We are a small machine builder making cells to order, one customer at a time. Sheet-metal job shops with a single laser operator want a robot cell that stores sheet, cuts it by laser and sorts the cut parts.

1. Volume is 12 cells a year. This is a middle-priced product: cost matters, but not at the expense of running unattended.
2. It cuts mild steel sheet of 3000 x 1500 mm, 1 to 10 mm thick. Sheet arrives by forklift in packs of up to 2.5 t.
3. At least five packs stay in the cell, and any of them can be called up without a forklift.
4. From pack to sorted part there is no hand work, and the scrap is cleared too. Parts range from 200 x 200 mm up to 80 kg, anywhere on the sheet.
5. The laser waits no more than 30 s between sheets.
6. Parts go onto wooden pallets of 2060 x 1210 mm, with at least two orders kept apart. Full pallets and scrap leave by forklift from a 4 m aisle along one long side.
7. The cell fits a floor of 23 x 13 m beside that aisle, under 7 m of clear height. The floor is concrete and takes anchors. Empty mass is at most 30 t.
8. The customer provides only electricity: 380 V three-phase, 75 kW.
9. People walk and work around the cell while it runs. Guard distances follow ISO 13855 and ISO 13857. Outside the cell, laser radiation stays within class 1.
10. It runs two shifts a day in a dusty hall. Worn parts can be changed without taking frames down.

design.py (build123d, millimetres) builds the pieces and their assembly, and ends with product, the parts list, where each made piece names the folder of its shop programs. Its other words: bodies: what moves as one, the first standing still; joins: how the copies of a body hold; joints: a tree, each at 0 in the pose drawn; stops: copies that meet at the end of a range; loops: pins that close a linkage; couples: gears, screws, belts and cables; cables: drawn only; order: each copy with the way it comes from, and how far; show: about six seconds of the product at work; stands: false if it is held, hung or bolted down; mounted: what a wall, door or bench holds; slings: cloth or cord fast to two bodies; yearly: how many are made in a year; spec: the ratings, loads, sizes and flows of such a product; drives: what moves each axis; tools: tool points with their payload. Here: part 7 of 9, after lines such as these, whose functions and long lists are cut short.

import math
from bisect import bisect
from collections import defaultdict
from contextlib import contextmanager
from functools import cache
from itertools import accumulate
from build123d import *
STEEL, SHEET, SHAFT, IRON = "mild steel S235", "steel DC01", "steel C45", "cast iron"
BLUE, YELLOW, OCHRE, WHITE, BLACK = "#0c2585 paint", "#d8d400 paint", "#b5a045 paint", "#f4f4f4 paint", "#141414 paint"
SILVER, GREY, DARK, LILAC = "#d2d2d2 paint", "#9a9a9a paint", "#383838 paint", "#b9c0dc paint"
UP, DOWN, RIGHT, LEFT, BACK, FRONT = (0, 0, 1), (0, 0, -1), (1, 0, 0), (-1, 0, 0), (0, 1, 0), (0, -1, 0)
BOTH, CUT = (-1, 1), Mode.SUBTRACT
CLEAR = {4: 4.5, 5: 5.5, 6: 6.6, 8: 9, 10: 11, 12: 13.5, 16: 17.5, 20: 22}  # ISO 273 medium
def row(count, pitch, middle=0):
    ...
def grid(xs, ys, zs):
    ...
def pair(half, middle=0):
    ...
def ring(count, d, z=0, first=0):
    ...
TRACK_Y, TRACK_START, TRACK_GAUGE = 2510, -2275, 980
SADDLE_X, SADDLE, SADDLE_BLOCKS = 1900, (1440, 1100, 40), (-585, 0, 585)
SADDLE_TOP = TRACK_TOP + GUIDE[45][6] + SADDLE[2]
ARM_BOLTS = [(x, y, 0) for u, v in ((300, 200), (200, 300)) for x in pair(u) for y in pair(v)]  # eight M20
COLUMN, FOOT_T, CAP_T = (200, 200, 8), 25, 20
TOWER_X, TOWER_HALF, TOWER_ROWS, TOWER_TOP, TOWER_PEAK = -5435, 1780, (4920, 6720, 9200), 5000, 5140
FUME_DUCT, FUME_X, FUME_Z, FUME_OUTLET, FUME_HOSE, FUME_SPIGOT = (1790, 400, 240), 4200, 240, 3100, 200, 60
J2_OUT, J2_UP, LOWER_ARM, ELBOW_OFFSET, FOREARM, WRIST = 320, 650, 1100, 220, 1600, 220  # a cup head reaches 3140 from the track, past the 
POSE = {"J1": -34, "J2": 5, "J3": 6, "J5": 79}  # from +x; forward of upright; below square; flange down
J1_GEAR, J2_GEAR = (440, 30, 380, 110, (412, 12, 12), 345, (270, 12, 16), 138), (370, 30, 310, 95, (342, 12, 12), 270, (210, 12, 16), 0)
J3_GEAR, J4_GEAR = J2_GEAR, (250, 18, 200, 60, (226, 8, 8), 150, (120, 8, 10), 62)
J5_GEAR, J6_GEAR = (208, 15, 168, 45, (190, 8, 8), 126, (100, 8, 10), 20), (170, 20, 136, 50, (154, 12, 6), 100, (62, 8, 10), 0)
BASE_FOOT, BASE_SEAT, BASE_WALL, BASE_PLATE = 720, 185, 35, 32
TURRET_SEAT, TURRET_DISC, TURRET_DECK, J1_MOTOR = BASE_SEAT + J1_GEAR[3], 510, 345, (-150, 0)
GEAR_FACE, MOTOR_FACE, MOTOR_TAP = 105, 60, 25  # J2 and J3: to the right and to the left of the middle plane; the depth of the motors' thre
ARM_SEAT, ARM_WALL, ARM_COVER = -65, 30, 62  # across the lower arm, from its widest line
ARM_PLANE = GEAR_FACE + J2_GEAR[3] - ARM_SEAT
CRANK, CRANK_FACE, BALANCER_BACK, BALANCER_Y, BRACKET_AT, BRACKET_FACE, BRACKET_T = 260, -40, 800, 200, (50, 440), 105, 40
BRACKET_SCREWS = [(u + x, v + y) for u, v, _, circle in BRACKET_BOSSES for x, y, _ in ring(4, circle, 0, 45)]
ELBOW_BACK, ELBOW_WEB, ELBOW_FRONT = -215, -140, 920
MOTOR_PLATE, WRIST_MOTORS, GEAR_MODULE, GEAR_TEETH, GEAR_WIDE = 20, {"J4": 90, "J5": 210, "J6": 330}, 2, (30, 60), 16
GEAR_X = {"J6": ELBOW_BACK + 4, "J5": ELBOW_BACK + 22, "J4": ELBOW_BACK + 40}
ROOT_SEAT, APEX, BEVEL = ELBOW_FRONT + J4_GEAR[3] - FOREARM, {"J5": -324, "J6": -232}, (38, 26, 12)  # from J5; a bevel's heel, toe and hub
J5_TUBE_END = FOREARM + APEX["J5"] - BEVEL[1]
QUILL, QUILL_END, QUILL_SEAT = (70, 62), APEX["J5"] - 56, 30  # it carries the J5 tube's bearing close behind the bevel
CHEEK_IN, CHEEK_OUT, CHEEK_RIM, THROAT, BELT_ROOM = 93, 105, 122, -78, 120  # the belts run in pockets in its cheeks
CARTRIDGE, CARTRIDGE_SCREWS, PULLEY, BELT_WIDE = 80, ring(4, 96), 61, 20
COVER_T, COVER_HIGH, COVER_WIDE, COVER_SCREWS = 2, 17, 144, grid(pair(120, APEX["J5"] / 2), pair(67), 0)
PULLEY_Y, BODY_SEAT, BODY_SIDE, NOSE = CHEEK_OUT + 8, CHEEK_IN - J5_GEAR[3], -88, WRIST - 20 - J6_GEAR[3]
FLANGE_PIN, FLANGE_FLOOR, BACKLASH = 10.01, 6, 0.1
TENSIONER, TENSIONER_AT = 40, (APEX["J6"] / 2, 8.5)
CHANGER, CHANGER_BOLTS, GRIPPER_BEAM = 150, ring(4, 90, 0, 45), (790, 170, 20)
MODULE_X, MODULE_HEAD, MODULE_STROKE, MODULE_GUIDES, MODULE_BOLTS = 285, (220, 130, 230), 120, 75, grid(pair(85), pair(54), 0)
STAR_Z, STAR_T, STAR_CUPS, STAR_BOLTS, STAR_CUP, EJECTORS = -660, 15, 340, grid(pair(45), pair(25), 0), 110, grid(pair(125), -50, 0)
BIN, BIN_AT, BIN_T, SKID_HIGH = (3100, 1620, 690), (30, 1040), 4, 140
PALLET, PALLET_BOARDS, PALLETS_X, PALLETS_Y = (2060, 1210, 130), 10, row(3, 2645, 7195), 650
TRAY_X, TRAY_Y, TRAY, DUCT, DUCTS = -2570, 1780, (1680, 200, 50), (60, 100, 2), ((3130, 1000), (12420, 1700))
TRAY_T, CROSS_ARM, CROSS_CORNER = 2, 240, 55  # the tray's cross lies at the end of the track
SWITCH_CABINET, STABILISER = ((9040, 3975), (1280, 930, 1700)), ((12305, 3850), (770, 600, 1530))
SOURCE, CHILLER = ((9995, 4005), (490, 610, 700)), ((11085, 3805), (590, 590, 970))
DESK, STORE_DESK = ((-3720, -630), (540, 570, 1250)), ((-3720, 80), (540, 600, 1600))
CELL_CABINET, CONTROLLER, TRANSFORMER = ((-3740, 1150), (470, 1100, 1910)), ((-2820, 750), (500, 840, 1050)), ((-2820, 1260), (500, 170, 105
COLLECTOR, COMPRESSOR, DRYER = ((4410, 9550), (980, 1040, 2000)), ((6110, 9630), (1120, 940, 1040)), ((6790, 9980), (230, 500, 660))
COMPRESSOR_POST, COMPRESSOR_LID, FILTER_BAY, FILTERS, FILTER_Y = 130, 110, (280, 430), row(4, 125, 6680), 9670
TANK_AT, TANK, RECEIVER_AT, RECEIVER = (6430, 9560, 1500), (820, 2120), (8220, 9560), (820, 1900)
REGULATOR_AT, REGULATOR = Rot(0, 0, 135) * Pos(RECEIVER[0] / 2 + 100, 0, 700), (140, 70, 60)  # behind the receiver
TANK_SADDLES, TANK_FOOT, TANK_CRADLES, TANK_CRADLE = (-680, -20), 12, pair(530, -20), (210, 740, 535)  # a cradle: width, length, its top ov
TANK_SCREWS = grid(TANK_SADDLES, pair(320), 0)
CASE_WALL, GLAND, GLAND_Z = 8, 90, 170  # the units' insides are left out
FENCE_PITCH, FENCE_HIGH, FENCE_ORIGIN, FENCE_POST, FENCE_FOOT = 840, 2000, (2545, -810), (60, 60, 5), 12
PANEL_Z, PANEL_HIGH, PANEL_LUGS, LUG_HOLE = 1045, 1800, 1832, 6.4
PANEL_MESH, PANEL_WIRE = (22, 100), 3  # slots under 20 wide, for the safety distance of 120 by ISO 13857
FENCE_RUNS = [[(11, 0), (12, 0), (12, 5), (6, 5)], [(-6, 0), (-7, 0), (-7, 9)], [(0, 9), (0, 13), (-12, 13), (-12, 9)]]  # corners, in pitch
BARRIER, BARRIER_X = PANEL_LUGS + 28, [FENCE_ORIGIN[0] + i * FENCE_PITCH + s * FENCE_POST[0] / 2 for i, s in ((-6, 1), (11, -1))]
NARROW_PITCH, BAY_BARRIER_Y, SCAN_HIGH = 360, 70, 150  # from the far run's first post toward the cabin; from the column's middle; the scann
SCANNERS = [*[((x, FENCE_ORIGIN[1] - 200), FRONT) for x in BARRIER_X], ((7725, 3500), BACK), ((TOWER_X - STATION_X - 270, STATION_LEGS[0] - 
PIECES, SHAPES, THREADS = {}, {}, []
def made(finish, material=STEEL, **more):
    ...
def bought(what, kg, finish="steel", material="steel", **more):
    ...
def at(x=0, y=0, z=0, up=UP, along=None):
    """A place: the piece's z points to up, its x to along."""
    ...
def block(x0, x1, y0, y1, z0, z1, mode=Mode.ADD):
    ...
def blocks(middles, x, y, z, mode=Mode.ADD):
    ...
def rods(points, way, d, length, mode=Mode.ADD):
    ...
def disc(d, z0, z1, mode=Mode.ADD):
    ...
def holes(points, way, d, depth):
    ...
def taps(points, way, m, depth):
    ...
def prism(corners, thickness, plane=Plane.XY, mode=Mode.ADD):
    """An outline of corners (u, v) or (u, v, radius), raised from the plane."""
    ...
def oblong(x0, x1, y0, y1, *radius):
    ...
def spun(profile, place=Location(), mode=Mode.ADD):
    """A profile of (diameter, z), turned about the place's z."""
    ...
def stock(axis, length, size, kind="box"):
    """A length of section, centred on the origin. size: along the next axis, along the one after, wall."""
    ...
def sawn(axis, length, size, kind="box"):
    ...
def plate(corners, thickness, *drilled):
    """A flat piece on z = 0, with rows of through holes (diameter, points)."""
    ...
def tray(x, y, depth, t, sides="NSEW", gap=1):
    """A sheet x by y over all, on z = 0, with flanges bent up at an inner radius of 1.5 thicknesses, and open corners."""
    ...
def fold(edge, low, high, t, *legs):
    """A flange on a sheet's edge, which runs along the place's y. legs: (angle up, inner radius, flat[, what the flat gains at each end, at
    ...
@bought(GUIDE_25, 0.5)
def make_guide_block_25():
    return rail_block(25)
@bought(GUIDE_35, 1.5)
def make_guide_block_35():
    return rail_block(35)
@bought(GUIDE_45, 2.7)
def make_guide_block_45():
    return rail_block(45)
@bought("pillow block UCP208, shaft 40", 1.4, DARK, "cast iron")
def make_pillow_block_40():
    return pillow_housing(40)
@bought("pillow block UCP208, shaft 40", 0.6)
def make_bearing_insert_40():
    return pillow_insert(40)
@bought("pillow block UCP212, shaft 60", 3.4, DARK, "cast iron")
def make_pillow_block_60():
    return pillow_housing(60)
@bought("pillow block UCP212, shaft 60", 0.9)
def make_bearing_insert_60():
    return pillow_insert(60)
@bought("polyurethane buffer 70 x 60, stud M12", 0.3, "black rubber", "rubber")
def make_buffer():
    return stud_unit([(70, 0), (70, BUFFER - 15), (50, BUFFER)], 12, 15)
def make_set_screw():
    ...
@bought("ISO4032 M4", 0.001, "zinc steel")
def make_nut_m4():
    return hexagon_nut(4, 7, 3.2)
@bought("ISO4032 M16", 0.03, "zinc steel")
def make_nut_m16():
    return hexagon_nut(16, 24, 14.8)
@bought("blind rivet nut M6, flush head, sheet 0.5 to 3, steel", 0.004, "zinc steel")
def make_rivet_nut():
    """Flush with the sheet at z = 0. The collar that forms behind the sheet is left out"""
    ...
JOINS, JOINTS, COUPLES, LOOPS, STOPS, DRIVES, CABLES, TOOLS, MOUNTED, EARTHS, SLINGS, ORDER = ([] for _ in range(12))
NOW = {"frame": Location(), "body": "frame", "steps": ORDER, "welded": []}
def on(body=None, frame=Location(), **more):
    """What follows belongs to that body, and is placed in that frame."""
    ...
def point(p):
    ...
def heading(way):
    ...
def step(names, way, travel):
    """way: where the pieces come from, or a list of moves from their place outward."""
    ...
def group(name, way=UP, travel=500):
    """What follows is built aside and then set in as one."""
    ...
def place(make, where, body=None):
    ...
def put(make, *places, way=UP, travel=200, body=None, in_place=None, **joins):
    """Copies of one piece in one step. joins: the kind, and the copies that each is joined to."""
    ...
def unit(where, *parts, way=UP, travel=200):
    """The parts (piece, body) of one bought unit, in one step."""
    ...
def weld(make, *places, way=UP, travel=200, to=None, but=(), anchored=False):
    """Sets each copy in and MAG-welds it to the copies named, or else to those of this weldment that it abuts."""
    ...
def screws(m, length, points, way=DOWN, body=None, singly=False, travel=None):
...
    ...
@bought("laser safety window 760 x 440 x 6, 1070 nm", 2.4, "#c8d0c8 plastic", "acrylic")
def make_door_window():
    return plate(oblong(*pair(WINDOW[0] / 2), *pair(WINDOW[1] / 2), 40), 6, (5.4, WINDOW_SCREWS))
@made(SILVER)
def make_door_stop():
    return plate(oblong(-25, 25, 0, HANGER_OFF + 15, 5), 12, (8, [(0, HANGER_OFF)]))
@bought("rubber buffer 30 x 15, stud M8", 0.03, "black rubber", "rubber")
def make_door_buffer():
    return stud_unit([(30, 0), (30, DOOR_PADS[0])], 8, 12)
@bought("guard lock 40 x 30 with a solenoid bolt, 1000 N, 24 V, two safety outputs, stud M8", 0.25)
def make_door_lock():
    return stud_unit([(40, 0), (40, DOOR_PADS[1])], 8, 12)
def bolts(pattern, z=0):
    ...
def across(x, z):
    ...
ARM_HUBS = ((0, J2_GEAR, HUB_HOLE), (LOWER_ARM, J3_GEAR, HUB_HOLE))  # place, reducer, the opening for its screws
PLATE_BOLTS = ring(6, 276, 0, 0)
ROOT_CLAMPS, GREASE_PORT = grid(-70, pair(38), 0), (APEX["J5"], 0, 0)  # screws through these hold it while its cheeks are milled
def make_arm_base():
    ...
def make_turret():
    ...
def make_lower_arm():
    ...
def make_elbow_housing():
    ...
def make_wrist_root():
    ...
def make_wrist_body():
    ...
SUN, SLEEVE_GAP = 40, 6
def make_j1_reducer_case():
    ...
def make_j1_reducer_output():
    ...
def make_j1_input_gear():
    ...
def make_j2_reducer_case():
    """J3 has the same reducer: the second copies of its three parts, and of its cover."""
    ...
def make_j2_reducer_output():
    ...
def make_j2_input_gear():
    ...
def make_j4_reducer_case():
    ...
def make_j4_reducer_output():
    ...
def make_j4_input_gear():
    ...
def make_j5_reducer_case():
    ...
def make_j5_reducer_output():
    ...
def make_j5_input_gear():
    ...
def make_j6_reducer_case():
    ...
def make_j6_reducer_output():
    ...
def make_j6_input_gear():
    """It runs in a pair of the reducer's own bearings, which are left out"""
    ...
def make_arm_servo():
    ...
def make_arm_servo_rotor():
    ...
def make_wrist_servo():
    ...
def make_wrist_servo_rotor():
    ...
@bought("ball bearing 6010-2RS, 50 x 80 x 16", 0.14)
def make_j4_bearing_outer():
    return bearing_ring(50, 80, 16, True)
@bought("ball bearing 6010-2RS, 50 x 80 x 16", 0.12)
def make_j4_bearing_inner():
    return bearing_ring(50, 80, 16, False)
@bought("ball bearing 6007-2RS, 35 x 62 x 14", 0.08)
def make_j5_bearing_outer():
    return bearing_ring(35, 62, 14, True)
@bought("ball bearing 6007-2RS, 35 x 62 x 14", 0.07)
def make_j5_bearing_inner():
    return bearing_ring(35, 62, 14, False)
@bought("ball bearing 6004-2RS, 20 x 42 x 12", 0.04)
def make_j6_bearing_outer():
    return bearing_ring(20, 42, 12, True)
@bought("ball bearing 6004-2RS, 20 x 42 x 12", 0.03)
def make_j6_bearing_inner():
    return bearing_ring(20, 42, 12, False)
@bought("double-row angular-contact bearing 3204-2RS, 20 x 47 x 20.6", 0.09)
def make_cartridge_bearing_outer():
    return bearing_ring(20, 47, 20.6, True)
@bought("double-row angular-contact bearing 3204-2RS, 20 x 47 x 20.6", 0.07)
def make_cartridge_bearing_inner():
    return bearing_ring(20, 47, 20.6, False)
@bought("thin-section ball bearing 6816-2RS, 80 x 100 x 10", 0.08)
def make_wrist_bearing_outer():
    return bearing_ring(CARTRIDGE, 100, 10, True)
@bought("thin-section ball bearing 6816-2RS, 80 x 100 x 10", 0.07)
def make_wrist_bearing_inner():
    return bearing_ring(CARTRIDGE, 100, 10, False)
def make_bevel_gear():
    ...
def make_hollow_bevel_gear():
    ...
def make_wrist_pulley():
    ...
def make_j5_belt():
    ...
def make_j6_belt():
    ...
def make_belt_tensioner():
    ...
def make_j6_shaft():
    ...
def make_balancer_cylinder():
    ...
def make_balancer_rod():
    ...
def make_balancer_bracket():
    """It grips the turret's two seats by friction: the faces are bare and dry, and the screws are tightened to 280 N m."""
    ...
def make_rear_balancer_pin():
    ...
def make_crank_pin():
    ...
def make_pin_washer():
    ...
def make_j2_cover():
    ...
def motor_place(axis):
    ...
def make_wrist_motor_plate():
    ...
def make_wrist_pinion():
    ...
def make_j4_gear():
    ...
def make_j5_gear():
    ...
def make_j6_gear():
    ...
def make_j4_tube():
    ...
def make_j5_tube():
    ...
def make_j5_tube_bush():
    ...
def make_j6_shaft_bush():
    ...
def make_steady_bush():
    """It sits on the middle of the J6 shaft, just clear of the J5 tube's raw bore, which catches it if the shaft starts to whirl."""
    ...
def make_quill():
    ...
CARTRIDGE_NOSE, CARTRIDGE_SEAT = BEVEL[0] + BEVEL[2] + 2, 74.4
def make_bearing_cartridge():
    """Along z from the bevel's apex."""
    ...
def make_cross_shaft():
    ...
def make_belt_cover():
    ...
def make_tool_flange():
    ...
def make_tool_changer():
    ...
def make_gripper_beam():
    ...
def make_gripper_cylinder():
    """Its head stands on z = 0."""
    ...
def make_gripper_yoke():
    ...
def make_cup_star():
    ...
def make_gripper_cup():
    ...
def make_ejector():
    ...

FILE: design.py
def bearing(name, where, body, housing, shaft=None):
    rings = unit(where, (SHAPES[name + " outer"], None), (SHAPES[name + " inner"], body), way=tuple(Plane(where).z_dir), travel=160)
    JOINS.extend([ring, seat, "press"] for ring, seat in zip(rings, (housing, shaft)) if seat)
    return rings[1]


def cartridge(where, body):
    """A cross shaft with its bevel gear and pulley; where: the bevel's apex, with z outward."""
    with on(frame=where):
        with group(body, UP, 140):
            sleeve = put(make_bearing_cartridge, Location())
            inner = bearing("Cartridge bearing", Pos(0, 0, CARTRIDGE_SEAT), body, sleeve)
            shaft = put(make_cross_shaft, Location(), way=DOWN, body=body, press=inner)
            gear = put(make_bevel_gear, Location(), way=DOWN, body=body, press=shaft)
            pulley = put(make_wrist_pulley, (0, 0, PULLEY_Y), body=body, press=shaft)
        screws(6, 16, [(x, y, CHEEK_OUT + 5) for x, y, _ in CARTRIDGE_SCREWS])
        joint(body, "hinge", NOW["body"], body, (0, 0, 0), UP)
    return sleeve, gear, pulley


def mount_gripper():
    """In the frame of the tool flange's face, with z up."""
    under = -CHANGER - GRIPPER_BEAM[2]
    put(make_tool_changer, Location(), way=DOWN)
    screws(10, 35, ring(6, 125, -20), UP, travel=200)
    with group("gripper", DOWN, 150):
        put(make_gripper_beam, (0, 0, under))
        put(make_ejector, *[at(x, y, under, DOWN) for x, y, _ in EJECTORS], way=DOWN)
        for s, body in zip(BOTH, ("left cup head", "right cup head")):
            with on(frame=Pos(s * MODULE_X, 0, 0)):
                cylinder = unit(Pos(0, 0, -CHANGER), (make_gripper_cylinder, None), (make_gripper_yoke, body), way=(s, 0, 0), travel=300)
                screws(8, 35, [(x, y, under) for x, y, _ in MODULE_BOLTS], UP, singly=True)
                with on(body):
                    put(make_cup_star, (0, 0, STAR_Z - STAR_T), way=DOWN)
                    screws(8, 30, [(x, y, STAR_Z - STAR_T) for x, y, _ in STAR_BOLTS], UP)
                    put(make_gripper_cup, at(0, 0, STAR_Z - STAR_T, DOWN, FRONT), *[at(x, y, STAR_Z - STAR_T, DOWN, (-x, -y, 0)) for x, y, _ in ring(6, STAR_CUPS)], way=DOWN)
                joint(body, "slide", "gripper", body, (0, 0, STAR_Z), UP, (0, MODULE_STROKE))
                drive(body, cylinder, 1400, 1570, 300)
    screws(10, 35, [(x, y, under) for x, y, _ in CHANGER_BOLTS], UP)
    TOOLS.append({"on": "Tool flange-1", "at": point((0, 0, STAR_Z - STAR_T - STAR_CUP)), "payload_kg": 90})


ARM_BASE = Pos(SADDLE_X, TRACK_Y, SADDLE_TOP)
TURRET_FRAME = Rot(0, 0, POSE["J1"])
SHOULDER_FRAME = TURRET_FRAME * Pos(J2_OUT, 0, J2_UP) * Rot(0, POSE["J2"], 0)
ELBOW_FRAME = SHOULDER_FRAME * Pos(0, 0, LOWER_ARM) * Rot(0, POSE["J3"], 0)
FOREARM_FRAME = ELBOW_FRAME * Pos(FOREARM, 0, ELBOW_OFFSET)
WRIST_FRAME = FOREARM_FRAME * Rot(0, POSE["J5"], 0)
FLANGE_FRAME = Pos((WRIST_FRAME * Pos(WRIST, 0, 0)).position)


def reach(out, high):
    """J2, J3 and J5 that hold the cups level, so far from J1 and so high over the floor."""
    x, z = out - J2_OUT, high - STAR_Z + STAR_T + STAR_CUP + WRIST - SADDLE_TOP - J2_UP
    far, slant = math.hypot(x, z), math.hypot(FOREARM, ELBOW_OFFSET)
    lean = math.atan2(x, z) - math.acos((LOWER_ARM ** 2 + far ** 2 - slant ** 2) / (2 * LOWER_ARM * far))
    dip = math.atan2(LOWER_ARM * math.cos(lean) - z, x - LOWER_ARM * math.sin(lean)) + math.atan2(ELBOW_OFFSET, FOREARM)
    return {name: round(math.degrees(a) - POSE[name], 1) for name, a in (("J2", lean), ("J3", dip - lean), ("J5", math.pi / 2 - dip))}


def facing(angle, gripper=0):
    """J1 and J6 that turn the arm, and the gripper, so far from +x."""
    return {"J1": angle - POSE["J1"], "J6": angle - POSE["J1"] - gripper}


def lay_arm():
    with on("track carriage", ARM_BASE):
        with group("arm", UP, 300):
            mount_shoulder()
            mount_wrist()
        screws(20, 65, [(x, y, BASE_PLATE) for x, y, _ in ARM_BOLTS], singly=True)
        with on("gripper", FLANGE_FRAME):
            mount_gripper()


def main_axis(name, output, input_gear, where, ratio, rating):
    *motor, sun = servo(make_arm_servo, make_arm_servo_rotor, 180, where, name + " rotor", 40, (input_gear, SLEEVE_GAP, 35), 260)
    couple(name + " rotor", name, ratio, sun, output, unit=True)
    drive(name, motor, *rating)


def mount_shoulder():
    put(make_arm_base, Location())
    with on("turret", TURRET_FRAME):
        with group("turret"):
            put(make_turret, Location())
            j1_seat = at(0, 0, TURRET_SEAT, DOWN)
            case, output = place(make_j1_reducer_case, j1_seat), place(make_j1_reducer_output, TURRET_FRAME.inverse() * j1_seat, "track carriage")
            step([case, output], DOWN, 200)
            screws(12, 50, bolts(J1_GEAR[4], TURRET_SEAT - J1_GEAR[1]), UP)
        with on("track carriage", TURRET_FRAME.inverse()):
            screws(16, 60, bolts(J1_GEAR[6], BASE_SEAT - BASE_WALL), UP)
        joint("J1", "hinge", "track carriage", "turret", (0, 0, BASE_SEAT), UP, pair(180, -POSE["J1"]))
        main_axis("J1", output, make_j1_input_gear, at(*J1_MOTOR, TURRET_DECK, DOWN, FRONT), 210, (3140, 7840, 110))
        seat, lean = at(J2_OUT, -GEAR_FACE, J2_UP, FRONT), Rot(0, 0, 90 - POSE["J2"])
        case, output = place(make_j2_reducer_case, seat), place(make_j2_reducer_output, seat * lean, "lower arm")
        step([case, output], FRONT, 200)
        with on(frame=seat):
            screws(12, 50, bolts(J2_GEAR[4], J2_GEAR[1]))
        joint("J2", "hinge", "turret", "lower arm", (J2_OUT, 0, J2_UP), BACK, (-60 - POSE["J2"], 80 - POSE["J2"]))
        main_axis("J2", output, make_j2_input_gear, at(J2_OUT, MOTOR_FACE, J2_UP, FRONT, UP), -193, (4750, 12000, 100))  # the balancer takes up to 4900 N m more
        anchor = (J2_OUT - BALANCER_BACK, -BALANCER_Y, J2_UP)
        with on(frame=at(BRACKET_AT[0], -BRACKET_FACE, BRACKET_AT[1], FRONT)):
            bracket = put(make_balancer_bracket, Location())
            screws(16, BRACKET_T + 20, [(x, y, BRACKET_T) for x, y in BRACKET_SCREWS])
        put(make_rear_balancer_pin, at(anchor[0], -BRACKET_FACE - BRACKET_T, J2_UP, FRONT), way=FRONT, press=bracket)
        crank = Vector(J2_OUT, -BALANCER_Y, J2_UP) + Vector(-CRANK, 0, 0).rotate(Axis.Y, POSE["J2"])
        pull = tuple((crank - Vector(anchor)).normalized())
        unit(at(*anchor, FRONT, pull), (make_balancer_cylinder, "balancer"), (make_balancer_rod, "balancer rod"), way=FRONT)
        put(make_pin_washer, at(anchor[0], -BALANCER_Y - 16.2, J2_UP, FRONT), way=FRONT)
        screws(10, 20, [(anchor[0], -BALANCER_Y - 20.2, J2_UP)], BACK)
        joint("balancer", "hinge", "turret", "balancer", anchor, BACK)
        joint("balancer rod", "slide", "balancer", "balancer rod", anchor, pull, (-2, 270))
        LOOPS.append({"between": ["lower arm", "balancer rod"], "at": point(tuple(crank)), "axis": heading(BACK)})
    with on("lower arm", SHOULDER_FRAME * at(0, -ARM_PLANE, 0, FRONT, UP)):
        with group("lower arm"):
            casting = put(make_lower_arm, Location())
            put(make_crank_pin, at(0, CRANK, CRANK_FACE, DOWN), way=DOWN, press=casting)
        eye = BALANCER_Y - ARM_PLANE - 16.2
        put(make_pin_washer, at(0, CRANK, eye, DOWN), way=DOWN, travel=20)
        screws(10, 20, [(0, CRANK, eye - 4)], UP)
    with on("elbow", ELBOW_FRAME):
        with group("elbow", BACK):
            put(make_elbow_housing, Location())
            seat = at(0, -GEAR_FACE, 0, FRONT)
            case, output = place(make_j2_reducer_case, seat), place(make_j2_reducer_output, seat * Rot(0, 0, 90 + POSE["J3"]), "lower arm")
            step([case, output], FRONT, 200)
            with on(frame=seat):
                screws(12, 50, bolts(J3_GEAR[4], J3_GEAR[1]))
        joint("J3", "hinge", "lower arm", "elbow", (0, 0, 0), BACK, (-135 - POSE["J3"], 75 - POSE["J3"]))
        main_axis("J3", output, make_j2_input_gear, at(0, MOTOR_FACE, 0, FRONT, UP), 193, (4750, 12000, 110))
    with on("lower arm", SHOULDER_FRAME * at(0, -ARM_PLANE, 0, FRONT, UP)):
        for x, gear, hole in ARM_HUBS:
            with on(frame=Pos(x, 0, 0)):
                screws(16, 60, bolts(gear[6], ARM_SEAT + ARM_WALL), travel=140)
                put(make_j2_cover, (0, 0, ARM_COVER))
                screws(6, 12, ring(4, hole + 20, ARM_COVER + 3, 45))


def mount_wrist():
    with on("forearm", FOREARM_FRAME):
        seat = at(ELBOW_FRONT - FOREARM, 0, 0, RIGHT)
        with group("forearm", RIGHT):
            root = put(make_wrist_root, Location())
            put(make_set_screw, at(GREASE_PORT[0], 10 - CHEEK_OUT, 0, FRONT), way=FRONT, travel=50)
            with group("quill", LEFT, 300):
                quill = put(make_quill, at(0, 0, 0, RIGHT), press=root)
                j5_inner = bearing("J5 bearing", at(QUILL_END - 14, 0, 0, RIGHT), "J5 tube", quill)
            _, j4_output, j4_input = unit(seat, (make_j4_reducer_case, "elbow"), (make_j4_reducer_output, None), (make_j4_input_gear, "J4 tube"), way=LEFT)
            with on(frame=seat):
                screws(10, 55, bolts(J4_GEAR[6], 20), UP)
        with on("elbow", seat):
            screws(8, 30, bolts(J4_GEAR[4], J4_GEAR[1]), singly=True)
        joint("J4", "hinge", "elbow", "forearm", (ROOT_SEAT, 0, 0), RIGHT, pair(360))
    # Three concentric shafts run from the gears behind the elbow to the wrist.
    with on("elbow", ELBOW_FRAME * Pos(0, 0, ELBOW_OFFSET)):
        axis, gears, bevels = at(0, 0, 0, RIGHT), {}, {}
        j4_inner = bearing("J4 bearing", at(ELBOW_WEB + 16, 0, 0, LEFT), "J4 tube", "Elbow housing-1")
        j4_tube = put(make_j4_tube, axis, way=LEFT, travel=FOREARM, body="J4 tube", press=[j4_inner, j4_input])
        gears["J4"] = put(make_j4_gear, at(GEAR_X["J4"], 0, 0, RIGHT), way=LEFT, body="J4 tube", press=j4_tube)
        put(make_j5_tube_bush, at(GEAR_X["J4"], 0, 0, RIGHT), way=LEFT, body="J4 tube", press=j4_tube)
        with group("J5 tube", LEFT, FOREARM):
            j5_tube = put(make_j5_tube, axis, body="J5 tube", press=j5_inner)
            put(make_j6_shaft_bush, at(J5_TUBE_END, 0, 0, LEFT), way=RIGHT, body="J5 tube", press=j5_tube)
            gears["J5"] = put(make_j5_gear, at(GEAR_X["J5"], 0, 0, RIGHT), way=LEFT, body="J5 tube", press=j5_tube)
        bevels["J5"] = put(make_hollow_bevel_gear, at(FOREARM + APEX["J5"], 0, 0, LEFT), way=[(BEVEL[0], 0, 0), (0, 200, 0)], body="J5 tube", press=j5_tube)
        with group("J6 shaft", LEFT, FOREARM):
            j6_shaft = put(make_j6_shaft, axis, body="J6 shaft")
            put(make_steady_bush, at((ELBOW_BACK + J5_TUBE_END) / 2, 0, 0, RIGHT), way=LEFT, travel=800, body="J6 shaft", press=j6_shaft)
        gears["J6"] = put(make_j6_gear, at(GEAR_X["J6"], 0, 0, RIGHT), way=LEFT, body="J6 shaft", press=j6_shaft)
        bevels["J6"] = put(make_bevel_gear, at(FOREARM + APEX["J6"], 0, 0, LEFT), way=[(BEVEL[0], 0, 0), (0, -200, 0)], body="J6 shaft", press=j6_shaft)
        shafts, motors = {"J4": "J4 tube", "J5": "J5 tube", "J6": "J6 shaft"}, {}
        with on(frame=at(ELBOW_BACK, 0, 0, LEFT)):
            motor_plate = put(make_wrist_motor_plate, Location())
            screws(8, 35, [(x, y, MOTOR_PLATE) for x, y, _ in PLATE_BOLTS])
            bearing("J6 bearing", Pos(0, 0, MOTOR_PLATE - 12), "J6 shaft", motor_plate, j6_shaft)
            for name, shaft in shafts.items():
                where = motor_place(name) * at(0, 0, MOTOR_PLATE, DOWN, BACK)
                *motors[name], pinion = servo(make_wrist_servo, make_wrist_servo_rotor, 110, where, name + " rotor", 30, (make_wrist_pinion, GEAR_X[name] - ELBOW_BACK + MOTOR_PLATE))
                joint(shaft, "hinge", "elbow", shaft, (0, 0, 0), DOWN)
                couple(name + " rotor", shaft, -GEAR_TEETH[1] / GEAR_TEETH[0], pinion, gears[name])
        couple("J4 tube", "J4", -65, j4_input, j4_output, unit=True)
    with on("wrist", WRIST_FRAME), group("wrist", RIGHT):
        body = put(make_wrist_body, Location())
        side_inner = bearing("Wrist bearing", at(0, BODY_SIDE + 10, 0, FRONT), "forearm", body)
        seat = at(0, BODY_SEAT, 0, BACK)
        case, j5_output = place(make_j5_reducer_case, seat), place(make_j5_reducer_output, Rot(0, -POSE["J5"], 0) * seat, "forearm")
        step([case, j5_output], BACK, 200)
        with on(frame=seat):
            screws(8, 30, bolts(J5_GEAR[4], J5_GEAR[1]))
        seat = at(NOSE, 0, 0, RIGHT)
        with group("J6 reducer", RIGHT):
            turned = WRIST_FRAME.inverse() * FLANGE_FRAME * at(0, 0, WRIST - NOSE, DOWN)
            case, j6_output, j6_input = place(make_j6_reducer_case, seat), place(make_j6_reducer_output, turned, "gripper"), place(make_j6_input_gear, seat, "J6 input")
            step([case, j6_output, j6_input], RIGHT, 200)
            j6_bevel = put(make_bevel_gear, at(0, 0, 0, RIGHT), way=LEFT, body="J6 input", press=j6_input)
        with on(frame=seat):
            screws(6, 30, bolts(J6_GEAR[4], J6_GEAR[1]))
        with on("gripper", turned * Pos(0, 0, J6_GEAR[3])):
            put(make_tool_flange, Location())
            screws(10, 20, bolts(J6_GEAR[6], FLANGE_FLOOR))
        joint("J6", "hinge", "wrist", "gripper", (WRIST, 0, 0), RIGHT, pair(360))
        joint("J6 input", "hinge", "wrist", "J6 input", (0, 0, 0), RIGHT)
    with on("forearm", FOREARM_FRAME):
        with on(frame=across(0, 0)):
            screws(10, 35, bolts(J5_GEAR[6], CHEEK_OUT))
        joint("J5", "hinge", "forearm", "wrist", (0, 0, 0), BACK, pair(125, -POSE["J5"]))
        for s, name, belt in ((1, "J5", make_j5_belt), (-1, "J6", make_j6_belt)):
            with on(frame=at(0, 0, 0, (0, s, 0))):
                _, gear, rear = cartridge(Pos(APEX[name], 0, 0), name + " cross shaft")
                if s > 0:
                    front_shaft = "J5 input"
                    with on(front_shaft), group(front_shaft, UP, 140):
                        j5_input = put(make_j5_input_gear, (0, 0, BODY_SEAT))
                        front = put(make_wrist_pulley, (0, 0, PULLEY_Y), press=j5_input)
                    joint("J5 input", "hinge", "wrist", "J5 input", (0, 0, 0), UP)
                    couple("J5 input", "J5", 65, j5_input, j5_output, unit=True)
                else:
                    front_shaft = "J6 idler"
                    sleeve, idler, front = cartridge(Location(), front_shaft)
                    JOINS.append([side_inner, sleeve, "press"])
                    couple("J6 input", "J6", -41, j6_input, j6_output, unit=True)
                    couple(front_shaft, "J6 input", -1, idler, j6_bevel, unit=True)
                couple(name + " cross shaft", front_shaft, None, rear, front, belt=put(belt, (APEX[name], 0, PULLEY_Y + BELT_WIDE / 2), in_place="wound"))
                couple(shafts[name], name + " cross shaft", 1, bevels[name], gear, unit=True)
                put(make_belt_tensioner, (*TENSIONER_AT, CHEEK_OUT))
                put(make_belt_cover, (0, 0, CHEEK_RIM))
                screws(4, 12, [(x, y, CHEEK_RIM + COVER_T) for x, y, _ in COVER_SCREWS])
    # J5's shafts turn with J4 too, and J6's with both. The controller makes up for that, and the couples leave it out
    drive("J4", motors["J4"], 900, 2450, 170)
    drive("J5", motors["J5"], 900, 2450, 170, **{"with": "J4"})
    drive("J6", motors["J6"], 500, 1230, 250, **{"with": "J5"})


# ---------------------------------------------------------------- scrap bin, pallets and floor trays
@made(GREY)
def make_bin_floor():
    return plate(oblong(-BIN[0] / 2, BIN[0] / 2, -BIN[1] / 2, BIN[1] / 2), BIN_T)


@made(GREY)
def make_bin_side():
    return plate(oblong(-BIN[0] / 2, BIN[0] / 2, BIN_T, BIN[2]), BIN_T)


@made(GREY)
def make_bin_end():
    return plate(oblong(BIN_T - BIN[1] / 2, BIN[1] / 2 - BIN_T, BIN_T, BIN[2]), BIN_T)


def pallet(x, y, z, boards):
    with BuildPart() as piece:
        blocks(grid(0, row(3, y / 2 - 45), (z - 25) / 2), x, 90, z - 25)
        blocks(grid(row(boards, (x + 25) / boards), 0, z - 12.5), (x + 25) / boards - 25, y, 25)
    return piece.part


@bought("wooden pallet 2060 x 1210, ten boards on three bearers", 55, "#c98c5c paint", "pine")
def make_pallet():
    return pallet(*PALLET, PALLET_BOARDS)


@bought("wooden pallet 3060 x 1600 for whole sheets", 100, "#c98c5c paint", "pine")
def make_bin_skid():
    return pallet(BIN[0] - 40, BIN[1] - 20, SKID_HIGH, 15)


@made(SILVER, SHEET)
def make_floor_tray():
    with BuildPart() as piece:
        tray(*TRAY, TRAY_T, "NS")
        holes(grid(pair(600), 0, 0), UP, CLEAR[8], TRAY_T)
    return piece.part


@made(SILVER, SHEET)
def make_tray_cross():
    half, arms = TRAY[1] / 2 - 2.5 * TRAY_T, {0: CROSS_ARM, 90: CROSS_ARM, 180: CROSS_ARM, 270: TRACK_Y - TRAY_Y}
    root = half + CROSS_CORNER
    corners = [Vector(u, v).rotate(Axis.Z, turn) for turn, arm in arms.items() for u, v in ((root, -half), (arm, -half), (arm, half), (root, half))]
    with BuildPart() as piece:
        prism([(p.X, p.Y) for p in corners], TRAY_T)
        for turn, arm in arms.items():
            for s in BOTH:
                fold(Rot(0, 0, turn - 90 * s) * Pos(half, 0, 0), *sorted((s * root, s * arm)), TRAY_T, (90, 1.5 * TRAY_T, TRAY[2] - 2.5 * TRAY_T))
        holes(grid(0, [60 - arms[270], CROSS_ARM - 60], 0), UP, CLEAR[8], TRAY_T)
    return piece.part


@made(SILVER)
def make_short_floor_duct():
    return sawn("Y", 1800, DUCT)


@made(SILVER)
def make_long_floor_duct():
    return sawn("Y", 3200, DUCT)


# ---------------------------------------------------------------- bought cabinets and plant
def case(size, plinth=80, radius=6):
    """A closed case on a plinth, with a cable gland low in its +y side."""
    x, y, z = size
    prism(oblong(-x / 2, x / 2, -y / 2, y / 2, radius), z - plinth, Plane.XY.offset(plinth))
    block(15 - x / 2, x / 2 - 15, 15 - y / 2, y / 2 - 15, 0, plinth)
    block(25 - x / 2, x / 2 - 25, 25 - y / 2, y / 2 - 25, CASE_WALL, plinth + 2 * CASE_WALL, CUT)
    prism(oblong(CASE_WALL - x / 2, x / 2 - CASE_WALL, CASE_WALL - y / 2, y / 2 - CASE_WALL, radius), z - plinth - 2 * CASE_WALL, Plane.XY.offset(plinth + CASE_WALL), CUT)
    holes([(0, 0, GLAND_Z)], BACK, GLAND, y)


def louvres(x, y, zs, wide):
    blocks(grid(x, y, zs), 4 * CASE_WALL, wide, 14, CUT)


def top_glands(z):
    rods(grid(row(3, 110), pair(35), z), UP, 50, 25)


def stop_button(where):
    spun([(0, -4), (30, -4), (30, 22), (42, 24), (42, 34), (0, 38)], where)


@bought("switch cabinet 380 V 125 A: main switch, fuses, two safety contactors, laser CNC, servo drives, 24 V 20 A supply", 420, WHITE)
def make_switch_cabinet():
    x, y, z = SWITCH_CABINET[1]
    with BuildPart() as piece:
        case((x, y, z))
        blocks(grid(pair(x / 4 - 5), y / 2, z / 2 + 140), x / 2 - 20, 6, z - 330)  # doors
        stop_button(at(100, y / 2 + 3, 1300, BACK))
    return piece.part


@bought("voltage stabiliser 380 V 80 kVA", 260, WHITE)
def make_stabiliser():
    x, y, z = STABILISER[1]
    with BuildPart() as piece:
        case((x, y, z), 30)
        louvres(x / 2, 0, row(15, 40, 440), y - 150)
        top_glands(z)
    return piece.part


@bought("fibre laser source 3 kW, 380 V 10 kVA, on its stand", 70, "#8d93ad paint")
def make_laser_source():
    x, y, z = SOURCE[1]
    with BuildPart() as piece:
        block(-x / 2, x / 2, -y / 2, y / 2, z - 130, z)
        blocks(grid(pair(x / 2 - 10), pair(y / 2 - 10), z / 2), 20, 20, z)
        top_glands(z)
    return piece.part


@bought("water chiller 380 V 9 kVA, two circuits", 130, WHITE)
def make_chiller():
    x, y, z = CHILLER[1]
    with BuildPart() as piece:
        case((x, y, z), 60)
        spun([(440, z), (470, z), (470, z + 25), (440, z + 25)])  # the fan's guard
        top_glands(z)
        louvres(x / 2, 0, row(10, 50, 560), y - 150)
    return piece.part


def desk(size, shelf, top):
    """Its front, with the sloping panel and the stop button, looks to -x."""
    x, y, z = size
    side = [(-x / 2, 0), (x / 2, 0), (x / 2, z), (x / 2 - top, z), (x / 2 - top - 110, shelf + 110), (-x / 2, shelf)]
    with BuildPart() as piece:
        prism(side, y, Plane.XZ.offset(-y / 2))
        block(CASE_WALL - x / 2, x / 2 - CASE_WALL, CASE_WALL - y / 2, y / 2 - CASE_WALL, CASE_WALL, shelf - CASE_WALL, CUT)
        holes([(0, 0, GLAND_Z)], BACK, GLAND, y)
        blocks([(x / 2 - 150, -y / 2, shelf + 120)], 130, 10, 130, CUT)
        stop_button(at(60 - x / 2, y / 2 - 80, shelf + 22))
    return piece.part


@bought("operator's desk with industrial PC, touch screen and stop button, 230 V", 150, "#a6a6a6 paint")
def make_desk():
    return desk(DESK[1], 870, 200)


@bought("storage tower's desk with touch panel and stop button, 24 V", 160, "#9da3bd paint")
def make_store_desk():
    return desk(STORE_DESK[1], 1000, 120)


@bought("handling cabinet 380 V 63 A: cell PLC, safety PLC, two contactors, drives with brake outputs and safe torque off, 24 V 20 A supply, roof cooler", 320, "#a6a6a6 paint")
def make_cell_cabinet():
    x, y, z = CELL_CABINET[1]
    with BuildPart() as piece:
        case((x, y, z))
        block(-165, 165, -260, 340, z, z + 110)
        blocks(grid(-x / 2, pair(y / 4 - 5), z / 2 + 40), 6, y / 2 - 20, z - 130)
    return piece.part


@bought("robot controller 380 V 32 A, seven axes, brake outputs, safe torque off, safety-rated zone limits", 160, "#3c3c40 paint")
def make_robot_controller():
    x, y, z = CONTROLLER[1]
    with BuildPart() as piece:
        case((x, y, z), 100)
        blocks([(0, -y / 2, z / 2 + 50)], x - 30, 6, z - 140)
        blocks([(100 - x / 2, -y / 2, 720)], 25, 50, 180)
        holes([(0, 0, GLAND_Z)], RIGHT, GLAND, x)
    return piece.part


@bought("isolating transformer 380 V 20 kVA", 95, LILAC)
def make_transformer():
    with BuildPart() as piece:
        case(TRANSFORMER[1], 100)
        blocks(grid(0, TRANSFORMER[1][1] / 2, row(5, 30, 330) + row(5, 30, 900)), 400, 4 * CASE_WALL, 10, CUT)  # air in and out at the back
        holes([(0, 0, GLAND_Z)], FRONT, GLAND, TRANSFORMER[1][1])
    return piece.part


@bought("fume and dust collector 4000 m3/h, 380 V 5.5 kW", 480, "#8c8882 paint")
def make_dust_collector():
    x, y, z = COLLECTOR[1]
    with BuildPart() as piece:
        case((x, y, z), 60, 20)
        prism(oblong(-x / 2 - 4, x / 2 + 4, -y / 2 - 4, y / 2 + 4, 24), 16, Plane.XY.offset(880))  # the filter deck
        rods([(0, -y / 2, 720)], FRONT, 380, 110)
        holes([(0, -y / 2 - 110, 720)], BACK, 340, 60)  # the filter's round door, with its knob
        rods([(0, -y / 2, 720)], FRONT, 110, 100)
        rods([(-x / 2, 0, 300)], LEFT, FUME_HOSE, FUME_SPIGOT)
        holes([(0, 0, 300)], LEFT, FUME_HOSE - 6, x)
        disc(330, z, z + 12)
        blocks(grid(row(7, 40), 0, z), 16, 200, 40, CUT)
        blocks([(x / 2, -190, 1570)], 10, 480, 250, CUT)
        blocks([(x / 2, 0, 1030)], 8, 330, 190)
    return piece.part

@bought("screw compressor 380 V 15 kW, 16 bar, with line filters", 380, "#b4b8cc paint")
def make_compressor():
    (x0, y0), (x, y, z) = COMPRESSOR
    post, eaves, (deep, wide) = COMPRESSOR_POST, z - COMPRESSOR_LID, FILTER_BAY
    filters, bay = [u - x0 for u in FILTERS], post - y / 2

    def outline(inset, corner):
        u, v = x / 2 - inset, y / 2 - inset
        return [(s * a, s * b) for s in BOTH for a, b in ((u - corner, -v), (u, corner - v), (u, v - corner), (u - corner, v))]

    with BuildPart() as piece:
        prism(outline(0, 40), z)
        chamfer(piece.edges().group_by(Axis.Z)[-1], 25)
        block(-x, x, -y, y, eaves - 12, eaves, CUT)  # the joint under the lid
        prism(outline(8, 36), 12, Plane.XY.offset(eaves - 12))
        prism(outline(28, 30), z - 2 * CASE_WALL, Plane.XY.offset(CASE_WALL), CUT)
        for s in BOTH:  # the panels lie back between posts, base rail and lid
            block(post - x / 2, x / 2 - post, s * (y / 2 - 20), s * y, 100, eaves - 12, CUT)
        blocks(grid(0, 20 - y / 2, (eaves + 100) / 2), x - 2 * post - 70, 16, eaves - 170)
        rods(grid(pair(290), 12 - y / 2, 175), FRONT, 36, 10)  # the panel's two latches
        block(x / 2 - deep - CASE_WALL, x / 2, bay - CASE_WALL, bay + wide + CASE_WALL, 0, eaves - 12)
        block(x / 2 - deep, x / 2, bay, bay + wide, 60, eaves - 40, CUT)
        for u in filters:
            spun([(0, 100), (16, 100), (16, 250), (50, 260), (50, 320), (84, 360), (84, 560), (100, 560), (100, 640), (0, 640)], Pos(u, FILTER_Y - y0))
        rods(grid(x / 2 - deep, FILTER_Y - y0, [100, 600]), RIGHT, 34, filters[-1] + 20 + deep - x / 2)  # drain and air line
        blocks(grid(row(6, 45, -40), 190 - y / 2, z), 24, 240, 4 * CASE_WALL, CUT)  # the cooler's outlet
        blocks(grid(row(3, 45, x / 2 - 95), 330 - y / 2, z), 24, 480, 4 * CASE_WALL, CUT)
        blocks(grid(-x / 2, 0, row(8, 50, 400)), 60, y - 350, 14, CUT)
        holes([(0, 0, GLAND_Z)], BACK, GLAND, y)
        seats = [(u + TANK_AT[0] - x0, v + TANK_AT[1] - y0, z) for u, v, _ in TANK_SCREWS]
        rods(seats, DOWN, 30, 24)
        taps(seats, DOWN, 12, 24)
    return piece.part


@bought("refrigerant air dryer 230 V 0.6 kW", 45, DARK)
def make_air_dryer():
    x, y, z = DRYER[1]
    with BuildPart() as piece:
        case((x, y, z), 20)
        spun([(260, 0), (300, 0), (300, 12), (260, 12)], at(x / 2, 0, 380, RIGHT))
    return piece.part


def vessel(d, length, ends, where):
    """A pressure vessel along the place's z, whose torispherical ends are so deep, with its port on the axis. Inside they are drawn as cones"""
    r, wall, heads = d / 2, 6, []
    for s, depth in zip(BOTH, ends):
        seam, knuckle = s * (length / 2 - depth), depth * (depth / r) ** 0.6
        crown = ((r - knuckle) ** 2 + depth ** 2 - knuckle ** 2) / (2 * (depth - knuckle))
        share = knuckle / (crown - knuckle)
        heads.append([(r, seam), (r - knuckle + share * (r - knuckle), seam + s * share * (crown - depth)), (0, s * length / 2)])
    with BuildSketch(Plane(where * Location(Plane.XZ))) as half:
        with BuildLine():
            for s, (seam, blend, pole) in zip(BOTH, heads):
                TangentArc(seam, blend, tangent=(0, s))
                TangentArc(pole, blend, tangent=(1, 0))
            Line(heads[0][0], heads[1][0])
            Line(heads[0][2], heads[1][2])
        make_face()
    revolve(half.sketch, Axis(where.position, Plane(where).z_dir))
    turns = [math.radians(a) for a in range(0, 91, 18)]
    spun([(round((d - 2 * wall) * math.cos(a)), s * (length / 2 - depth + (depth - wall) * math.sin(a))) for s, depth in zip(BOTH, ends) for a in turns[::s]], where, CUT)
    for (_, z), *_ in heads:  # the welded seams
        spun([(d - 6, z - 8), (d + 6, z - 8), (d + 6, z + 8), (d - 6, z + 8)], where)
    holes([tuple(where.position)], tuple(-Plane(where).z_dir), 25, length)


@bought("air tank 1000 l, 16 bar, with saddles", 340, LILAC)
def make_air_tank():
    (d, length), low, (wide, long, top) = TANK, COMPRESSOR[1][2] - TANK_AT[2], TANK_CRADLE
    with BuildPart() as piece:
        for x in TANK_CRADLES:
            prism([(s * u, v) for s in BOTH for u, v in ((long / 2 - 90, 270), (long / 2, top - 90), (long / 2, top))[::-s]], wide, Plane.YZ.offset(x - wide / 2))
        fillet(piece.edges().filter_by(Axis.Y).group_by(Axis.Z)[-1], 20)
        for x in TANK_CRADLES:
            prism(oblong(*pair(wide / 2 - 10, x), 0, top - 10, 10), long, Plane.XZ.offset(-long / 2), CUT)
        holes(grid(TANK_CRADLES, pair(long / 2 - 60), top), DOWN, 24, 10)
        for x in TANK_SADDLES:
            block(*pair(90, x), -360, 360, low, low + TANK_FOOT)
            for u in pair(85, x):
                prism([(-360, low + TANK_FOOT), (360, low + TANK_FOOT), (270, -290), (-270, -290)], 10, Plane.YZ.offset(u - 5))
        holes([(x, y, low) for x, y, _ in TANK_SCREWS], UP, CLEAR[12], TANK_FOOT)
        blocks([(0, 0, d / 2 - 2)], length - 460, 16, 8)  # the long seam
        blocks([(0, -d / 2, 10)], 130, 20, 70)  # the plate for its rating
        rods([(length / 2 - 10, 0, 0)], RIGHT, 70, 30)
        vessel(d, length, (230, 230), at(0, 0, 0, LEFT, DOWN))
    return piece.part


@bought("air receiver 600 l, 16 bar, on three legs, with safety valve, and at a second outlet a filter regulator G1/2 for 6 bar with relief and lockable shut-off", 220, LILAC)
def make_air_receiver():
    d, high = RECEIVER
    with BuildPart() as piece:
        for turn in (-30, 90, 210):
            foot = Rot(0, 0, turn) * Pos(d / 2 - 80, 0, 0)
            blocks([foot * Pos(0, 0, 6)], 130, 170, 12)
            blocks([foot * Pos(0, 0, 280)], 70, 120, 560)
        vessel(d, high - 280, (240, d / 2 - 5), Pos(0, 0, (high + 280) / 2))
        inner, outer = (tuple((REGULATOR_AT * Pos(u, 0, 0)).position) for u in pair(REGULATOR[0] / 4))
        blocks([REGULATOR_AT], *REGULATOR)
        rods([inner], tuple(-Plane(REGULATOR_AT).x_dir), 21, 80)  # the nipple
        rods([inner], DOWN, 52, 150)  # the filter's bowl
        rods([inner, outer], UP, 44, 75)  # the two knobs
    return piece.part


def lay_plant():
    with on(frame=Pos(*BIN_AT, 0)):
        skid = put(make_bin_skid, Location())
        with on(frame=Pos(0, 0, SKID_HIGH)), group("scrap bin"):
            floor = weld(make_bin_floor, Location())
            weld(make_bin_side, *[at(0, s * BIN[1] / 2, 0, (0, -s, 0), (s, 0, 0)) for s in BOTH])
            weld(make_bin_end, *[at(s * (BIN[0] / 2 - BIN_T), 0, 0, (s, 0, 0), (0, s, 0)) for s in BOTH])
        JOINS.append([floor, skid, "rests"])
    MOUNTED.extend([skid, *put(make_pallet, *grid(PALLETS_X, PALLETS_Y, 0))])
    MOUNTED.append(put(make_tray_cross, (TRAY_X, TRACK_Y, 0)))
    MOUNTED.extend(put(make_floor_tray, *[at(TRAY_X, TRACK_Y + CROSS_ARM + (i + 0.5) * (TRAY[0] + 5), 0, UP, BACK) for i in range(2)]))
    MOUNTED.extend(put(make, (*where, DUCT[0] / 2)) for make, where in zip((make_short_floor_duct, make_long_floor_duct), DUCTS))
    units = {make_switch_cabinet: SWITCH_CABINET, make_stabiliser: STABILISER, make_laser_source: SOURCE, make_chiller: CHILLER, make_desk: DESK, make_store_desk: STORE_DESK,
             make_cell_cabinet: CELL_CABINET, make_robot_controller: CONTROLLER, make_transformer: TRANSFORMER, make_dust_collector: COLLECTOR, make_compressor: COMPRESSOR,
             make_air_dryer: DRYER, make_air_receiver: (RECEIVER_AT,)}
    MOUNTED.extend(put(make, (*where[0], 0)) for make, where in units.items())
    put(make_air_tank, TANK_AT)
    screws(12, 30, [(TANK_AT[0] + x, TANK_AT[1] + y, COMPRESSOR[1][2] + TANK_FOOT) for x, y, _ in TANK_SCREWS], singly=True)


# ---------------------------------------------------------------- fence
def mesh(x, y, pitch, wire):
    """Welded mesh that fills x by y about the origin. Its wires are drawn square"""
    across, up = round(x / pitch[0]), round(y / pitch[1])
    cell = Wire.make_rect(x / across - wire, y / up - wire)
    cells = [cell.moved(Pos(u, v, -wire / 2)) for u in row(across, x / across) for v in row(up, y / up)]
    extrude(Face(Wire.make_rect(x, y).moved(Pos(0, 0, -wire / 2)), cells), wire, dir=UP)


@made(YELLOW)
def make_fence_post():
    with BuildPart() as piece:
        stock("Z", FENCE_HIGH - FENCE_FOOT, FENCE_POST)
        for u, v, _ in (RIGHT, LEFT, BACK, FRONT):  # every face takes a panel, so that one post serves runs, corners and ends
            heights = pair(PANEL_LUGS / 2, PANEL_Z - (FENCE_HIGH + FENCE_FOOT) / 2)
            taps(grid(u * FENCE_POST[0] / 2, v * FENCE_POST[0] / 2, heights), (-u, -v, 0), 5, FENCE_POST[2])
    return piece.part


@made(BLACK)
def make_fence_foot():
    return plate(oblong(-100, 100, -40, 40, 10), FENCE_FOOT, (13.5, grid(pair(72), 0, 0)), (20.5, [(0, 0)]))


def guard_panel(pitch):
    gap = pitch - FENCE_POST[0]
    wide = gap - 40
    with BuildPart() as piece:
        mesh(wide - 20, PANEL_HIGH - 20, PANEL_MESH, PANEL_WIRE)
        blocks(grid(pair(wide / 2 - 10), 0, 0), 20, PANEL_HIGH, 20)
        blocks(grid(0, row(3, PANEL_HIGH / 2 - 10), 0), wide, 20, 20)
        blocks(grid(pair(gap / 2 - 11), pair(PANEL_HIGH / 2 - 2), 0), 22, 4, 20)
        blocks(grid(pair(gap / 2 - 2), pair(PANEL_HIGH / 2 + 14), 0), 4, 28, 20)
        for s in BOTH:
            holes(grid(s * gap / 2, pair(PANEL_LUGS / 2), 0), (-s, 0, 0), LUG_HOLE, 4)
    return piece.part


@bought("mesh guard panel 740 x 1800, mesh 22 x 100 x 3, with four fixing lugs", 9, BLACK)
def make_fence_panel():
    return guard_panel(FENCE_PITCH)


@bought("mesh guard panel 260 x 1800, mesh 22 x 100 x 3, with four fixing lugs", 5, BLACK)
def make_narrow_fence_panel():
    return guard_panel(NARROW_PITCH)


@bought("safety laser scanner, type 3, PL d, 275 degrees, range 9 m, 24 V, two outputs, on its floor stand", 4, YELLOW, "aluminium")
def make_safety_scanner():
    """It looks toward +x."""
    hood = SCAN_HIGH - 25
    with BuildPart() as piece:
        prism(oblong(-80, 80, -80, 80, 10), 8)
        block(-62, -56, -50, 50, 8, hood)
        prism(oblong(-56, 56, -56, 56, 12), 100, Plane.XY.offset(hood - 100))
        spun([(0, hood), (80, hood), (104, hood + 45), (104, hood + 55), (0, hood + 55)])
    return piece.part


@bought("safety light barrier 1800, 24 V, type 4, two outputs: sender or receiver", 3, YELLOW, "aluminium")
def make_light_barrier():
    with BuildPart() as piece:
        block(-15, 15, -BARRIER / 2, BARRIER / 2, 0, 4)
        prism(oblong(-15, 15, -PANEL_HIGH / 2, PANEL_HIGH / 2), 30)
        holes(grid(0, pair(PANEL_LUGS / 2), 0), UP, LUG_HOLE, 4)
    return piece.part


def fence_xy(i, j):
    return FENCE_ORIGIN[0] + i * FENCE_PITCH, FENCE_ORIGIN[1] + j * FENCE_PITCH


def screw_panel(where, pitch):
    with on(frame=where):
        for s in BOTH:
            screws(5, 20, grid(s * ((pitch - FENCE_POST[0]) / 2 - 4), pair(PANEL_LUGS / 2), 0), (s, 0, 0))


# Across the lift's bay between the front columns, and along its left side from there to the fence; their optics swivel
BAY_BARRIERS = [*[at(x, TOWER_ROWS[0] - COLUMN[1] / 2, PANEL_Z, FRONT) for x in pair(TOWER_HALF, TOWER_X)],
                at(TOWER_X - TOWER_HALF - COLUMN[0] / 2, TOWER_ROWS[0] + BAY_BARRIER_Y, PANEL_Z, LEFT), Pos(*fence_xy(*FENCE_RUNS[2][-1])) * at(0, -FENCE_POST[1] / 2, PANEL_Z, FRONT)]


def lay_fence():
    for corners in FENCE_RUNS:
        cells = [corners[0]]
        for i, j in corners[1:]:
            while cells[-1] != (i, j):
                u, v = cells[-1]
                cells.append((u + (i > u) - (i < u), v + (j > v) - (j < v)))
        spots_xy = [fence_xy(i, j) for i, j in cells]
        ways = [(b[0] - a[0], b[1] - a[1], 0) for a, b in zip(cells, cells[1:])]
        with group("fence run", UP, 100):
            feet = put(make_fence_foot, *[at(x, y, 0, UP, (v, u, 0)) for (x, y), (u, v, _) in zip(spots_xy, ways + ways[-1:])])
            posts = put(make_fence_post, *[(x, y, (FENCE_HIGH + FENCE_FOOT) / 2) for x, y in spots_xy])
            JOINS.extend([post, foot, "weld"] for post, foot in zip(posts, feet))
            MOUNTED.extend(feet)
            panels = [at(x + u * FENCE_PITCH / 2, y + v * FENCE_PITCH / 2, PANEL_Z, (v, -u, 0), (u, v, 0)) for (x, y), (u, v, _) in zip(spots_xy, ways)]
            put(make_fence_panel, *panels, travel=30)
            for where in panels:
                screw_panel(where, FENCE_PITCH)
    with on(frame=Pos(*fence_xy(*FENCE_RUNS[2][0]))):  # the far run goes on to the cabin's wall
        with group("wall post", UP, 100):
            MOUNTED.append(foot := put(make_fence_foot, (0, -NARROW_PITCH, 0)))
            weld(make_fence_post, (0, -NARROW_PITCH, (FENCE_HIGH + FENCE_FOOT) / 2), to=foot)
        where = at(0, -NARROW_PITCH / 2, PANEL_Z, RIGHT)
        put(make_narrow_fence_panel, where, way=RIGHT, travel=60)
        screw_panel(where, NARROW_PITCH)
    for where in [at(x, FENCE_ORIGIN[1], PANEL_Z, (s, 0, 0)) for x, s in zip(BARRIER_X, (1, -1))] + BAY_BARRIERS:
        with on(frame=where):
            put(make_light_barrier, Location())
            screws(5, 20, grid(0, pair(PANEL_LUGS / 2), 4))
    MOUNTED.extend(put(make_safety_scanner, *[at(*xy, 0, UP, way) for xy, way in SCANNERS]))


# ---------------------------------------------------------------- cables, hoses and fibre
def gland(unit_at):
    """From inside a cabinet, through its gland and down to the floor."""
    (x, y), (_, deep, _) = unit_at
    return spots("frame", (x, y + deep / 2 - 60, GLAND_Z), (x, y + deep / 2 + 30, GLAND_Z), (x + 60, y + deep / 2 + 60, 20))
